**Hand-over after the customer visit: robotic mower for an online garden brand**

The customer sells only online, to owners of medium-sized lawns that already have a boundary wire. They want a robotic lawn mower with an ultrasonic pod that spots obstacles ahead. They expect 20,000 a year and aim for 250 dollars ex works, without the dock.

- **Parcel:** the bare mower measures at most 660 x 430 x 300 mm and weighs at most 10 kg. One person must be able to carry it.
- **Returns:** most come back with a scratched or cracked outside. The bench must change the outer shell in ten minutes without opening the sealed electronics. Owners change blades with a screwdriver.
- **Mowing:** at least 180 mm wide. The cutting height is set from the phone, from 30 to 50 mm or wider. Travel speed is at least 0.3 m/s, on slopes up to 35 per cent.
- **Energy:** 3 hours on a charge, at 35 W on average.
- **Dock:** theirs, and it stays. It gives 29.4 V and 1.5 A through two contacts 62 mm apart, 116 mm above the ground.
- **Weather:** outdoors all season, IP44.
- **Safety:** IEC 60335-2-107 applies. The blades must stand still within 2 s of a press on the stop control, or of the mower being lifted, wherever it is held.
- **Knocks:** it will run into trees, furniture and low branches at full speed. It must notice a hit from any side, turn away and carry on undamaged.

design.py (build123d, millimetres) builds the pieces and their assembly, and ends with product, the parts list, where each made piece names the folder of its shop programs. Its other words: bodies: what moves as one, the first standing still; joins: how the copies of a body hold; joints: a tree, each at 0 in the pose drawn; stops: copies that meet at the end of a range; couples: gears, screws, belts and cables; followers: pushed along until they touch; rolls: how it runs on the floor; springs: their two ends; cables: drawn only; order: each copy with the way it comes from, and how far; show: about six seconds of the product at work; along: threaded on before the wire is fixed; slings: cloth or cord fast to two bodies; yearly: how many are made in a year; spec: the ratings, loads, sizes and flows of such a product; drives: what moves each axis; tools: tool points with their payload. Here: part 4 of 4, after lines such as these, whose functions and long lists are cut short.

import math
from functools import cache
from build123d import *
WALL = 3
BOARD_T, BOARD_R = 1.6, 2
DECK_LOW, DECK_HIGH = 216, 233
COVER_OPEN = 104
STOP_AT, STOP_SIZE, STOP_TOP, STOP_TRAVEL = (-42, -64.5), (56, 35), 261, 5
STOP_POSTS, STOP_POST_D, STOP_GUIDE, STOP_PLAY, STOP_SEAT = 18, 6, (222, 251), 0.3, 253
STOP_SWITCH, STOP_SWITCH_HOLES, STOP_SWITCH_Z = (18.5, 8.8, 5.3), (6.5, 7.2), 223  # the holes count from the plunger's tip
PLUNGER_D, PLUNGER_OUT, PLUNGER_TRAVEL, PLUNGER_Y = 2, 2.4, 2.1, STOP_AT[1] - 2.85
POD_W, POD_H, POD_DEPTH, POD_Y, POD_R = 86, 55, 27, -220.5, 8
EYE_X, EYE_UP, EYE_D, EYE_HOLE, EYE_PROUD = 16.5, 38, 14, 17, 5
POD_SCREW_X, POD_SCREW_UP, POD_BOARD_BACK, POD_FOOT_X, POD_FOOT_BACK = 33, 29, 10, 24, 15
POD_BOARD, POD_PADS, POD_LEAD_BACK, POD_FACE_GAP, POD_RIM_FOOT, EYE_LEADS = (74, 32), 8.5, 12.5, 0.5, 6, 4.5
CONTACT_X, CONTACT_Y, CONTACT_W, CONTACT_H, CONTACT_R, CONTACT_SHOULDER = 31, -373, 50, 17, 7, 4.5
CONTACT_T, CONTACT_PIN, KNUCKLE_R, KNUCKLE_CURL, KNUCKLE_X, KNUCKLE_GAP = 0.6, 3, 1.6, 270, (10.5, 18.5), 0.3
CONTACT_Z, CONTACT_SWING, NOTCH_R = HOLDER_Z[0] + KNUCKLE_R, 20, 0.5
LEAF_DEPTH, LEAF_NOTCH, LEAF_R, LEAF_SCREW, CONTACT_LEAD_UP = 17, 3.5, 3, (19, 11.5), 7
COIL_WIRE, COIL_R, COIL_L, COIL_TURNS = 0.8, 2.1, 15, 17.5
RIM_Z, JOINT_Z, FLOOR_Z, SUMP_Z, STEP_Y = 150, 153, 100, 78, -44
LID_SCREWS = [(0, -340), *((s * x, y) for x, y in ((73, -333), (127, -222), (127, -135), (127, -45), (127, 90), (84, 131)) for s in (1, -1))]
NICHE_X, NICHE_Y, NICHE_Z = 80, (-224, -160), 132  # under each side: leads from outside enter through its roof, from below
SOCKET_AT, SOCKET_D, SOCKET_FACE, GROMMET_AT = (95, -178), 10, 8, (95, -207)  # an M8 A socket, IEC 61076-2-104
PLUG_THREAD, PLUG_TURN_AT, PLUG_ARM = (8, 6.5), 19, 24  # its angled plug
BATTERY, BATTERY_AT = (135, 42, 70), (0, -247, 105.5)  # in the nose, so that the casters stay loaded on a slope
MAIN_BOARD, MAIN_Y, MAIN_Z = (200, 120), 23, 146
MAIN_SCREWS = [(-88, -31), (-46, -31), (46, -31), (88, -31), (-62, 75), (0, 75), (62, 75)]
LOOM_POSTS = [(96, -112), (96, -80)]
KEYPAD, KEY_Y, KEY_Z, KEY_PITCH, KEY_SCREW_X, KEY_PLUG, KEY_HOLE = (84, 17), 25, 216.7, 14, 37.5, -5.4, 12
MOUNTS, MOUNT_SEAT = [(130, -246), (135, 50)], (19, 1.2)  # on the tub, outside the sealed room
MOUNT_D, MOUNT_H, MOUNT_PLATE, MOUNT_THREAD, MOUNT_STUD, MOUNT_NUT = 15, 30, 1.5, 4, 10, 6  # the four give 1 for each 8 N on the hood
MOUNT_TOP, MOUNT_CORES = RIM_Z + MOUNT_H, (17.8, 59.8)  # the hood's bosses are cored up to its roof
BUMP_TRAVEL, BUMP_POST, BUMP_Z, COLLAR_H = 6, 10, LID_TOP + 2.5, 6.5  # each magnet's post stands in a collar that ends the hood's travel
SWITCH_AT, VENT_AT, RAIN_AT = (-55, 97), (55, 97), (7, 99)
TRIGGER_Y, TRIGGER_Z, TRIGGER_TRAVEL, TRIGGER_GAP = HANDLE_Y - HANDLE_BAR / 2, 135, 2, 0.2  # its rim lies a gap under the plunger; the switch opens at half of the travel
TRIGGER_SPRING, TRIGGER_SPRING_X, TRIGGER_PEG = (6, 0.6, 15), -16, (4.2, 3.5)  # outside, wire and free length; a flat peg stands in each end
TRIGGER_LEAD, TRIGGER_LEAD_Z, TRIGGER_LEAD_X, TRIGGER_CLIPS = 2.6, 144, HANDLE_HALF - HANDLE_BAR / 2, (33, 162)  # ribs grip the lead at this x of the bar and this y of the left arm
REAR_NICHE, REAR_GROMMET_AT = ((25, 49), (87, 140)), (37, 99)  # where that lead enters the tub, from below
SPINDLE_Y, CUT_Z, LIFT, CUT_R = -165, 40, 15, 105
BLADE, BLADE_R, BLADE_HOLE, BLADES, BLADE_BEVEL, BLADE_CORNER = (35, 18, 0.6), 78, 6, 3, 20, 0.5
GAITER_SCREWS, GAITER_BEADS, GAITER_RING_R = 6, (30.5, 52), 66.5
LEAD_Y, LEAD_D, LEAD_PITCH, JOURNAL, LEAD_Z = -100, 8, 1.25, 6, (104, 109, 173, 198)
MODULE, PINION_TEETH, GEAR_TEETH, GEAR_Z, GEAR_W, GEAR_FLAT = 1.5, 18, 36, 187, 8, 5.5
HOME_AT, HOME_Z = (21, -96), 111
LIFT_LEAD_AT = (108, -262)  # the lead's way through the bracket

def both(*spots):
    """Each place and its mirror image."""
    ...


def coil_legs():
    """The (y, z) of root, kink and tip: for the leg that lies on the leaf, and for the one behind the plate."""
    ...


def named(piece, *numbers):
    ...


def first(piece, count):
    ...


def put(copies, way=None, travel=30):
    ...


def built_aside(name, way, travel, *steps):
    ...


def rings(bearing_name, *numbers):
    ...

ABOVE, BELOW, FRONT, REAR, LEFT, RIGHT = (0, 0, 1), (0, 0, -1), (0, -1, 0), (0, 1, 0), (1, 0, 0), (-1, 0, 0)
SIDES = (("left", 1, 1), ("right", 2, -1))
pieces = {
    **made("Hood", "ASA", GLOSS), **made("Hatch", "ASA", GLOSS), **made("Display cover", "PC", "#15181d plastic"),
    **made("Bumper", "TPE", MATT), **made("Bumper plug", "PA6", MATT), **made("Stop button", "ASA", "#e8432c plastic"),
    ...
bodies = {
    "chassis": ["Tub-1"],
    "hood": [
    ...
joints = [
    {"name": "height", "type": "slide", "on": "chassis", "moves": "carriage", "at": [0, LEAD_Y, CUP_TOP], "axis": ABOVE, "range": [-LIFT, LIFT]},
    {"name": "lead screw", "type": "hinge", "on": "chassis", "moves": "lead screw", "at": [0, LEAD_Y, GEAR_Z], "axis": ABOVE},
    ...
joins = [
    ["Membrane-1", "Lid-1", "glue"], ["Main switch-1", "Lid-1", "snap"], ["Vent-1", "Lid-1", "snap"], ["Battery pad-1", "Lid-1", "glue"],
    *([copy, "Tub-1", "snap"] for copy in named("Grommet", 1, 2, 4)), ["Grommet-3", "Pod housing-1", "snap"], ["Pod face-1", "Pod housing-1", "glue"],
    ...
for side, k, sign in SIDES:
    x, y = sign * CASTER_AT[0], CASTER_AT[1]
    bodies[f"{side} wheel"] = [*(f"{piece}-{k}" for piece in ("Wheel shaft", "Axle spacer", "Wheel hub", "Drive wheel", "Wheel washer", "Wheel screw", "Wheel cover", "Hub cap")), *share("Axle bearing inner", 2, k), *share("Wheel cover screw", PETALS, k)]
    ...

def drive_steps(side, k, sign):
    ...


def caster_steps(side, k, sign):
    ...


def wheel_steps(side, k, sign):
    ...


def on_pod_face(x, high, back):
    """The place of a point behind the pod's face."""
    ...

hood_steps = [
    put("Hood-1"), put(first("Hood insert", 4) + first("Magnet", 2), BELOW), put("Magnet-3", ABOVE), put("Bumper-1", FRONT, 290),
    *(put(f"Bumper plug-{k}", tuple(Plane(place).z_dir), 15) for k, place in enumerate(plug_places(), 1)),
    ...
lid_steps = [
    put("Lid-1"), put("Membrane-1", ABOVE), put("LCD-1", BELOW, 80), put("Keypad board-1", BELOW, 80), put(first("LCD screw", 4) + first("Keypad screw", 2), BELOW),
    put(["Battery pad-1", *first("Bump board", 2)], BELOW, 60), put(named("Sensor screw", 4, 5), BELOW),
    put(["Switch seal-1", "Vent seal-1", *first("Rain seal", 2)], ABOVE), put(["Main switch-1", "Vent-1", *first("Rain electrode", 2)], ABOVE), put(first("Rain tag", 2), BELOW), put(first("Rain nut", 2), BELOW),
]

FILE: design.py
order = [
    put("Tub-1"), put(named("Caster bush", 1, 2), BELOW), put([*named("Caster bush", 3, 4), *first("Guide rod", 2)], ABOVE, 60),
    put(first("Hood socket", 2), ABOVE), put(first("Socket nut", 2), BELOW, 40),
    put(["Hall board-3", "Boundary board-1"], ABOVE, 60), put(["Sensor screw-3", *first("Boundary board screw", 2)], ABOVE),
    *(step for side in SIDES for step in drive_steps(*side)),
    *built_aside("carriage", ABOVE, 120, put("Carriage-1"), put(["Lead nut-1", "Magnet-4", "Cutter seal-1"], BELOW), put(first("Cutter screw seal", 4), ABOVE, 100),
                 put(["Cutter motor-1", "Cutter shaft-1"], ABOVE, 100), put(first("Cutter motor screw", 4), BELOW), put("Lead screw-1", ABOVE, 50), put(rings("Lead bearing", 1), BELOW)),
    *built_aside("bridge", ABOVE, 90, put("Bridge-1"), put(rings("Lead bearing", 2), BELOW), put(["Height motor-1", "Height motor shaft-1"], BELOW), put(first("Height motor screw", 3), ABOVE)),
    put(first("Bridge screw", 2), ABOVE, 80), put("Height gear-1", ABOVE), put("Gear clip-1", (-1, 0, 0), 12), put("Height pinion-1", ABOVE),
    put("Gaiter-1", BELOW, 60), put("Gaiter ring-1", BELOW, 60), put(first("Gaiter screw", GAITER_SCREWS), BELOW),
    *(step for side in SIDES for step in caster_steps(*side)),
    put([*first("Hall board", 2), "Main board-1"], ABOVE), put(first("Sensor screw", 2) + first("Main board screw", len(MAIN_SCREWS)), ABOVE),
    put(["Trigger switch-1", "Trigger plunger-1"], BELOW), put(named("Trigger pin", 1, 2), REAR), put("Trigger spring-1", BELOW), put("Lift trigger-1", BELOW), put(named("Trigger pin", 3, 4), REAR),
    put(named("Grommet", 1, 2, 4), BELOW, 60),  # each is on its switch's lead, whose plug goes through the hole first
    put("Battery-1", ABOVE, 60), put("Lid seal-1", ABOVE, 60), *built_aside("lid", ABOVE, 120, *lid_steps), put(first("Lid screw", len(LID_SCREWS)), BELOW),
    *built_aside("hood", ABOVE, 170, *hood_steps), put(first("Mount screw", 4), BELOW), *(put([f"Hood plug-{k}", f"Plug ring-{k}"], BELOW, 40) for k in (1, 2)),
    put("Shield-1", BELOW), put(first("Shield screw", 4), BELOW), put("Cutter hub-1", BELOW), put("Hub washer-1", BELOW), put("Hub screw-1", BELOW),
    *built_aside("disc", BELOW, 30, put("Cutting disc-1"), put(first("Blade insert", BLADES), BELOW), put(first("Blade", BLADES), BELOW), put(first("Blade screw", BLADES), BELOW)), put(first("Disc screw", 4), BELOW),
    *(step for side in SIDES for step in wheel_steps(*side)),
]

# Where each lead is plugged into the main board
PLUGS = {
    "right wheel": (-67, -28), "height": (-30, -30), "left wheel": (2, -28), "cutter sensors": (32, -30), "cutter": (65.75, -29),
    "boundary": (94, 19), "left lift": (94, 32), "left bump": (94, 44), "home": (94, 56), "hood": (84, 75),
    "pod": (-94, 3), "right lift": (-94, 16), "right bump": (-94, 28),
    "battery": (42, 75), "switch": (-42, 75), "lcd": (-20, 76), "keypad": (18, 76), "rain": (-84, 76), "handle": (55, 67),
}
PLUG_H = 8


def cable(d, colour, *points, plug=None, start=None, end=None):
    """Through these points, each on the chassis unless it names its body, and down into its plug on the main board. start and end: its direction there."""
    spots = [p if isinstance(p[0], str) else ("chassis", *p) for p in points]
    if plug:
        top, bend = Vector(*PLUGS[plug], MAIN_Z + BOARD_T + PLUG_H), 3.7 * d
        back = Vector(spots[-1][1] - top.X, spots[-1][2] - top.Y).normalized()
        arc = [top + back * bend * (1 - math.cos(t)) + Vector(ABOVE) * bend * math.sin(t) for t in (math.pi / 2, math.pi / 4, 0)]
        spots, end = [*spots, *(("chassis", *(round(v, 1) for v in p)) for p in arc)], BELOW
    places = [Vector(*spot[1:]) for spot in spots]
    legs = [b - a for a, b in zip(places, places[1:])]
    ways = [Vector(start or legs[0]), *(a / a.length**2 + b / b.length**2 for a, b in zip(legs, legs[1:])), Vector(end or legs[-1])]
    return {"d": d, "finish": f"{colour} rubber", "through": [[spot[0], list(spot[1:]), [round(v, 2) for v in way.normalized()]] for spot, way in zip(spots, ways)]}


def loom(side, across_by, up_by):
    """A cable's place between the loom posts, where it is tied."""
    return [(side * (x + across_by), y, FLOOR_Z + up_by) for x, y in LOOM_POSTS]


def on_hood(*points):
    return [("hood", *p) for p in points]


def drip_loop(side):
    """From the hood's flank down to its plug: the slack for the hood's travel, and the lowest point of the lead."""
    x, y, z = SOCKET_AT[0] + PLUG_ARM, SOCKET_AT[1], NICHE_Z + WALL - SOCKET_FACE + PLUG_THREAD[1] - PLUG_TURN_AT
    return [("hood", side * 128, -203, 198), (side * 143, -194, 172), (side * 149, -184, 138), (side * 144, y - 1, z + 6), (side * 132, y, z - 0.5), (side * x, y, z)]


# Rails. 25.2 V, 6.5 A at most: battery > 7.5 A fuse > main switch > drivers.
#   Charge, 29.4 V 1.5 A: contacts > cable "hood" > 3 A fuse > MOSFET > diode > 7.5 A fuse > battery. The processor closes the MOSFET only from 0 to 45 C and until the pack is full.
#   5 V, 1 A: step-down converter fed by battery or dock, for LCD, gate buffers, motor sensors and boundary board; through a 0.2 A resettable fuse for pod, lift switches and home switch.
#   3.3 V, 0.5 A: regulator, for processor, stop latch, radio, tilt and bump sensors, keys and encoder.
# Wheel motors (1 A, 2 A peak) and cutter motor (1.9 A, 2.5 A peak): a bridge of six 60 V MOSFETs each, which the processor commutates and holds to that peak by a shunt;
#   cables "left wheel", "right wheel", "cutter", "cutter sensors".
# Height motor: a DRV8871 that limits it to 0.36 A, encoder to the processor; cable "height".
# Stop latch: only the start key sets it. It is cleared by the stop switch (cable "hood"), by the lift trigger's switch in series with it (cable "handle"), by a break in either lead,
#   by the tilt sensor at 35 degrees, and by both casters' lift switches letting go for 0.2 s (cables "left lift", "right lift").
#   Once cleared, it cuts all four drives without the processor, and a relay lays the cutter motor across two brake resistors. The processor then shorts the wheels' windings.
# Either caster hanging for 0.5 s cuts and brakes the cutter, also without the processor; the wheels may still drive it out of a hollow.
# The Hall switches face down and answer to a south pole: the stems' magnets point south up, and so does the carriage's, which meets its switch from behind.
# The bump sensors are linear, and the processor takes their level at rest as zero.
# Bump sensors, height home, boundary coils, pod, rain electrodes, LCD and keys go to the processor, each by the cable of its name.
# Cable ties at the loom posts, under the hood and behind each grommet aren't drawn, nor is the lacquer on the boards outside the tub
cables = [
    # Inside the tub
    cable(4, "red", (BATTERY[0] / 2, -236, 160), (84, -222, 160), (82, -190, 156), (86, -150, 144), *loom(1, -3, 25), (86, -52, 152), (76, -20, 176), (56, 34, 174), plug="battery", start=LEFT),
    cable(5, "black", (20, 0, 106), (8, -5, 106), (3, -17, 106), (8, -31, 108), (19, -46, 116), (26, -56, 135), (24, -55, 159), plug="left wheel", start=RIGHT),
    cable(5, "black", (-20, 0, 122), (-8, -5, 122), (-3, -17, 122), (-9, -29, 122), (-24, -39, 121), (-46, -52, 126), (-61, -62, 144), (-66, -60, 163), plug="right wheel", start=LEFT),
    cable(4, "black", ("carriage", 18, -165, 138), ("carriage", 21, -164, 162), (48, -150, 182), (78, -134, 166), (84, -100, 160), (76, -64, 167), plug="cutter", start=ABOVE),
    cable(3.5, "grey", ("carriage", 18, -171, 138), ("carriage", 22, -170, 162), (50, -157, 181), (83, -139, 162), (88, -100, 154), (74, -70, 160), (46, -58, 168), plug="cutter sensors", start=ABOVE),
    cable(3.5, "black", (-25, -59.5, 117), (-35, -61, 121), (-39, -62, 134), (-38, -56, 157), plug="height", start=RIGHT),
    cable(3.5, "grey", (HOME_AT[0], -86.5, 113), (24, -82, 123), (48, -66, 126), (84, -52, 134), (102, -42, 142), (105, -20, 160), (103, 14, 174), (99, 34, 173), plug="home", start=ABOVE),
    cable(3.5, "grey", (0, -288, 123.6), (10, -287, 136), (45, -284, 140), (68, -274, 142), (73, -252, 143), (82, -222, 143), (82, -185, 143), (88, -150, 138), *loom(1, -3, 19), (94, -54, 146), (95, -30, 164), plug="boundary", start=ABOVE),
    cable(4, "black", (*SOCKET_AT, 145), (95, -174, 156), (96, -158, 160), (99, -138, 142), *loom(1, 3, 25), (99, -58, 149), (92, -26, 173), (84, 14, 177), (82, 46, 173), plug="hood", start=ABOVE),
    cable(4, "black", (-SOCKET_AT[0], SOCKET_AT[1], 145), (-95, -174, 156), (-94, -158, 160), (-93, -138, 142), *loom(-1, -3, 23), (-94, -54, 146), (-94, -30, 165), plug="pod", start=ABOVE),
    # Each lift switch's lead goes down through the bracket, and up into the tub
    *(cable(3.5, "grey", (s * 112, -295.5, 170), (s * 103, -292, 171), (s * 99, -280, 169), (s * LIFT_LEAD_AT[0], LIFT_LEAD_AT[1], 149), (s * 116, -251, 126), (s * 119, -233, 111), (s * 111, -215, 106), (s * 99, -208, 114), (s * 95, -207, 128), (s * 95, -207, 139),
            (s * 99, -195, 156), (s * 103, -168, 156), (s * 104, -142, 136), *loom(s, 3, 19), (s * 102, -52, 147), (s * 100, -24, 170), plug=f"{side} lift", start=(-s, 0, 0)) for side, _, s in SIDES),
    # The trigger switch's lead runs inside the handle's left arm, and hangs in a drip loop under its grommet
    cable(TRIGGER_LEAD, "black", *((x, TRIGGER_Y, TRIGGER_LEAD_Z) for x in (STOP_SWITCH[0] / 2, TRIGGER_CLIPS[0], 48)), (59.5, 178.5, TRIGGER_LEAD_Z), *((TRIGGER_LEAD_X, y, TRIGGER_LEAD_Z) for y in (168, TRIGGER_CLIPS[1], 152)),
          (TRIGGER_LEAD_X, 135, 135), (57, 124, 121), (45, 115, 113), (38, 103, 116), *((*REAR_GROMMET_AT, z) for z in (128, 139)), (41, 96, 157), (51, 86, 165), plug="handle", start=LEFT),
    # The lid's leads hang in loops, and stay plugged in while it is lifted by 120
    *(cable(2.2, "red", (SWITCH_AT[0], SWITCH_AT[1] + dy, 163), (-64, 98 + dy, 140), (-66, 98 + dy, 100), (-44, 98 + dy, 88), (-28, 98 + dy, 110), (-34 + dy, 97 + dy / 2, 154), plug="switch", start=BELOW) for dy in (-3.5, 3.5)),

    *(cable(1.5, "white", (x, 86.75, 181), (x, 90, 165), (x + 3, 104, 130), (x - 4, 107, 98), (x - 30, 108, 122), (-60, 108 - x / 14, 150), (-78, 94, 160), plug="rain", start=BELOW) for x in (RAIN_AT[0], -RAIN_AT[0])),
    cable(3.5, "grey", (41.4, -10.8, 210), (54, -8, 202), (58, 12, 191), (30, 34, 189), (-20, 10, 187), (-58, 6, 186), (-66, 36, 182), (-44, 60, 172), plug="lcd", start=LEFT),
    cable(3.5, "grey", (0, KEY_Y + KEY_PLUG, KEY_Z - 6), (-6, 14, 197), (-24, -8, 193), (-14, -26, 188), (18, -14, 184), (42, 10, 180), (32, 48, 173), plug="keypad", start=BELOW),
    *(cable(3.5, "grey", (s * 81.5, -170, 189), (s * 86, -166, 177), (s * 98, -150, 175), (s * 98, -122, 190), (s * 90, -94, 172), (s * 98, -64, 192),
            (s * 72, -36, 194), (s * 68, -12, 188), (s * 90, PLUGS[f"{side} bump"][1] - 30, 180), plug=f"{side} bump", start=BELOW) for side, _, s in SIDES),
    # Under the hood: the pod's lead ends in the right plug; those of the contacts and the stop switch share a sheath to the left one
    *(cable(1, "black", *on_hood(*(on_pod_face(x + s * EYE_LEADS / 2, EYE_UP, back) for back in (4, POD_BOARD_BACK)))) for x in (EYE_X, -EYE_X) for s in (1, -1)),
    *(cable(1, "grey", *on_hood(on_pod_face(x, POD_SCREW_UP - POD_PADS, POD_BOARD_BACK + BOARD_T), on_pod_face(0.7 * x, 16.5, 16), (0.2 * x, POD_Y + POD_LEAD_BACK, DECK_LOW + 9))) for x in (-5.4, -1.8, 1.8, 5.4)),
    cable(4, "black", *on_hood(*((0, POD_Y + POD_LEAD_BACK, DECK_LOW + z) for z in (9, -2)), (-12, -213, 201), (-50, -222, 203), (-100, -216, 204)), *drip_loop(-1), end=LEFT),
    *(cable(1.7, colour, (f"{side} contact", x, CONTACT_Y + KNUCKLE_R + CONTACT_T, CONTACT_Z + CONTACT_LEAD_UP), *on_hood((x, -361, CONTACT_Z + CONTACT_LEAD_UP), (x + 2, -351, 117), (x + 6, -348, 129),
            (x / 4 + 28, -352, 150), (x / 8 + 38, -342, 169), (44, -316, 179.5)), start=REAR) for side, x, colour in (("left", CONTACT_X, "red"), ("right", -CONTACT_X, "black"))),
    cable(3.5, "black", *on_hood((44, -316, 179.5), (62, -275, 193), (85, -232, 201), (106, -213, 204))),
    cable(2.6, "black", *on_hood((STOP_AT[0], PLUNGER_Y - 11.2, 220.4), (-30, -105, 221), (30, -165, 212.5), (66, -204, 208), (106, -213, 204)), start=FRONT),
    cable(4, "black", *on_hood((106, -213, 204)), *drip_loop(1), start=LEFT, end=RIGHT),
]


def coil_tip(sign, leg):
    y, z = coil_legs()[leg][-1]
    return [sign * CONTACT_X + (0.5 - leg) * COIL_L, CONTACT_Y + y, CONTACT_Z + z]


product = {
    "name": "Robotic lawn mower with ultrasonic pod",
    "yearly": 20000,
    "pieces": pieces,
    "bodies": bodies,
    "joins": joins,
    "joints": joints,
    "stops": [
        {"joint": "height", "at": -LIFT, "between": ["Carriage-1", "Tub-1"]}, {"joint": "height", "at": LIFT, "between": ["Carriage-1", "Bridge-1"]},
        *({"joint": "bump", "at": way * BUMP_TRAVEL, "between": ["Hood-1", "Lid-1"]} for way in (-1, 1)),
        {"joint": "stop", "at": 0, "between": ["Stop washer-1", "Hood-1"]}, {"joint": "stop", "at": STOP_TRAVEL, "between": ["Stop button-1", "Hood-1"]},
        {"joint": "lift trigger", "at": 0, "between": ["Lift trigger-1", "Trigger pin-3"]}, {"joint": "lift trigger", "at": TRIGGER_TRAVEL, "between": ["Lift trigger-1", "Tub-1"]},
        {"joint": "display cover", "at": 0, "between": ["Display cover-1", "Hood-1"]}, {"joint": "display cover", "at": COVER_OPEN, "between": ["Display cover-1", "Hatch-1"]},
        *({"joint": f"{side} contact", "at": at, "between": [f"{side.title()} contact-1", "Contact holder-1"]} for side, _, _ in SIDES for at in (0, CONTACT_SWING)),
    ],
    "couples": [
        {"follows": "lead screw", "drive": "height", "ratio": -360 / LEAD_PITCH, "between": ["Lead screw-1", "Lead nut-1"]},
        {"follows": "pinion", "drive": "lead screw", "ratio": -GEAR_TEETH / PINION_TEETH, "between": ["Height pinion-1", "Height gear-1"]},
    ],
    "drives": [
        *({"joint": f"{side} wheel", "by": [f"Wheel gearbox-{k}", f"Wheel shaft-{k}"], "rated": 3, "peak": 6, "speed": 180} for side, k, _ in SIDES),
        {"joint": "spindle", "by": ["Cutter motor-1", "Cutter shaft-1"], "rated": 0.13, "peak": 0.17, "speed": 18000},
        {"joint": "height", "by": ["Height motor-1", "Height motor shaft-1"], "rated": 300, "peak": 380, "speed": 2},
    ],
    "tools": [{"on": "Cutting disc-1", "at": [0, SPINDLE_Y, CUT_Z], "payload_kg": 0}],
    "rolls": {"along": FRONT, "wheels": [[f"{side} {kind}", f"{piece}-{k}"] for kind, piece in (("wheel", "Drive wheel"), ("caster wheel", "Caster wheel")) for side, k, _ in SIDES]},
    "followers": [
        {"joint": "stop switch", "between": ["Stop plunger-1", "Stop button-1"], "toward": -1},
        {"joint": "trigger switch", "between": ["Trigger plunger-1", "Lift trigger-1"], "toward": -1},
    ],
    "springs": [
        {"copy": "Stop spring-1", "from": ["hood", [*STOP_AT, DECK_HIGH]], "to": ["stop button", [*STOP_AT, STOP_SEAT]]},
        {"copy": "Trigger spring-1", "from": ["chassis", [TRIGGER_SPRING_X, TRIGGER_Y, RIM_Z - WALL]], "to": ["lift trigger", [TRIGGER_SPRING_X, TRIGGER_Y, TRIGGER_Z]]},
        *({"copy": f"Contact spring-{k}", "from": ["hood", coil_tip(sign, 0)], "to": [f"{side} contact", coil_tip(sign, 1)]} for side, k, sign in SIDES),
        *({"copy": f"Mount rubber-{k}", "from": ["chassis", [*at, RIM_Z + MOUNT_PLATE]], "to": ["hood", [*at, MOUNT_TOP - MOUNT_PLATE]]} for k, at in enumerate(both(*MOUNTS), 1)),
    ],
    "slings": [["Gaiter-1", "chassis", "carriage"]],
    "cables": cables,
    "order": order,
    "show": [
        {"move": {"display cover": 90}, "seconds": 0.7},
        {"move": {"height": -12, "display cover": 0}, "seconds": 1},
        {"move": {"roll": 450, "spindle": -2160}, "seconds": 2, "steady": True},
        {"move": {"bump": BUMP_TRAVEL - 1, "spindle": -2480}, "seconds": 0.3},
        {"move": {"bump": 0, "left wheel": 90, "right wheel": -90, "left caster.turn": 70, "right caster.turn": 70, "spindle": -3600}, "seconds": 1},
        {"move": {"height": 12, "left caster.turn": 0, "right caster.turn": 0, "stop": STOP_TRAVEL}, "seconds": 1},
    ],
    "spec": {"grams": 9000, "size": [386, 594, 271], "volts": 25.2, "watts": 35, "ip": 44, "run_hours": 3},
}
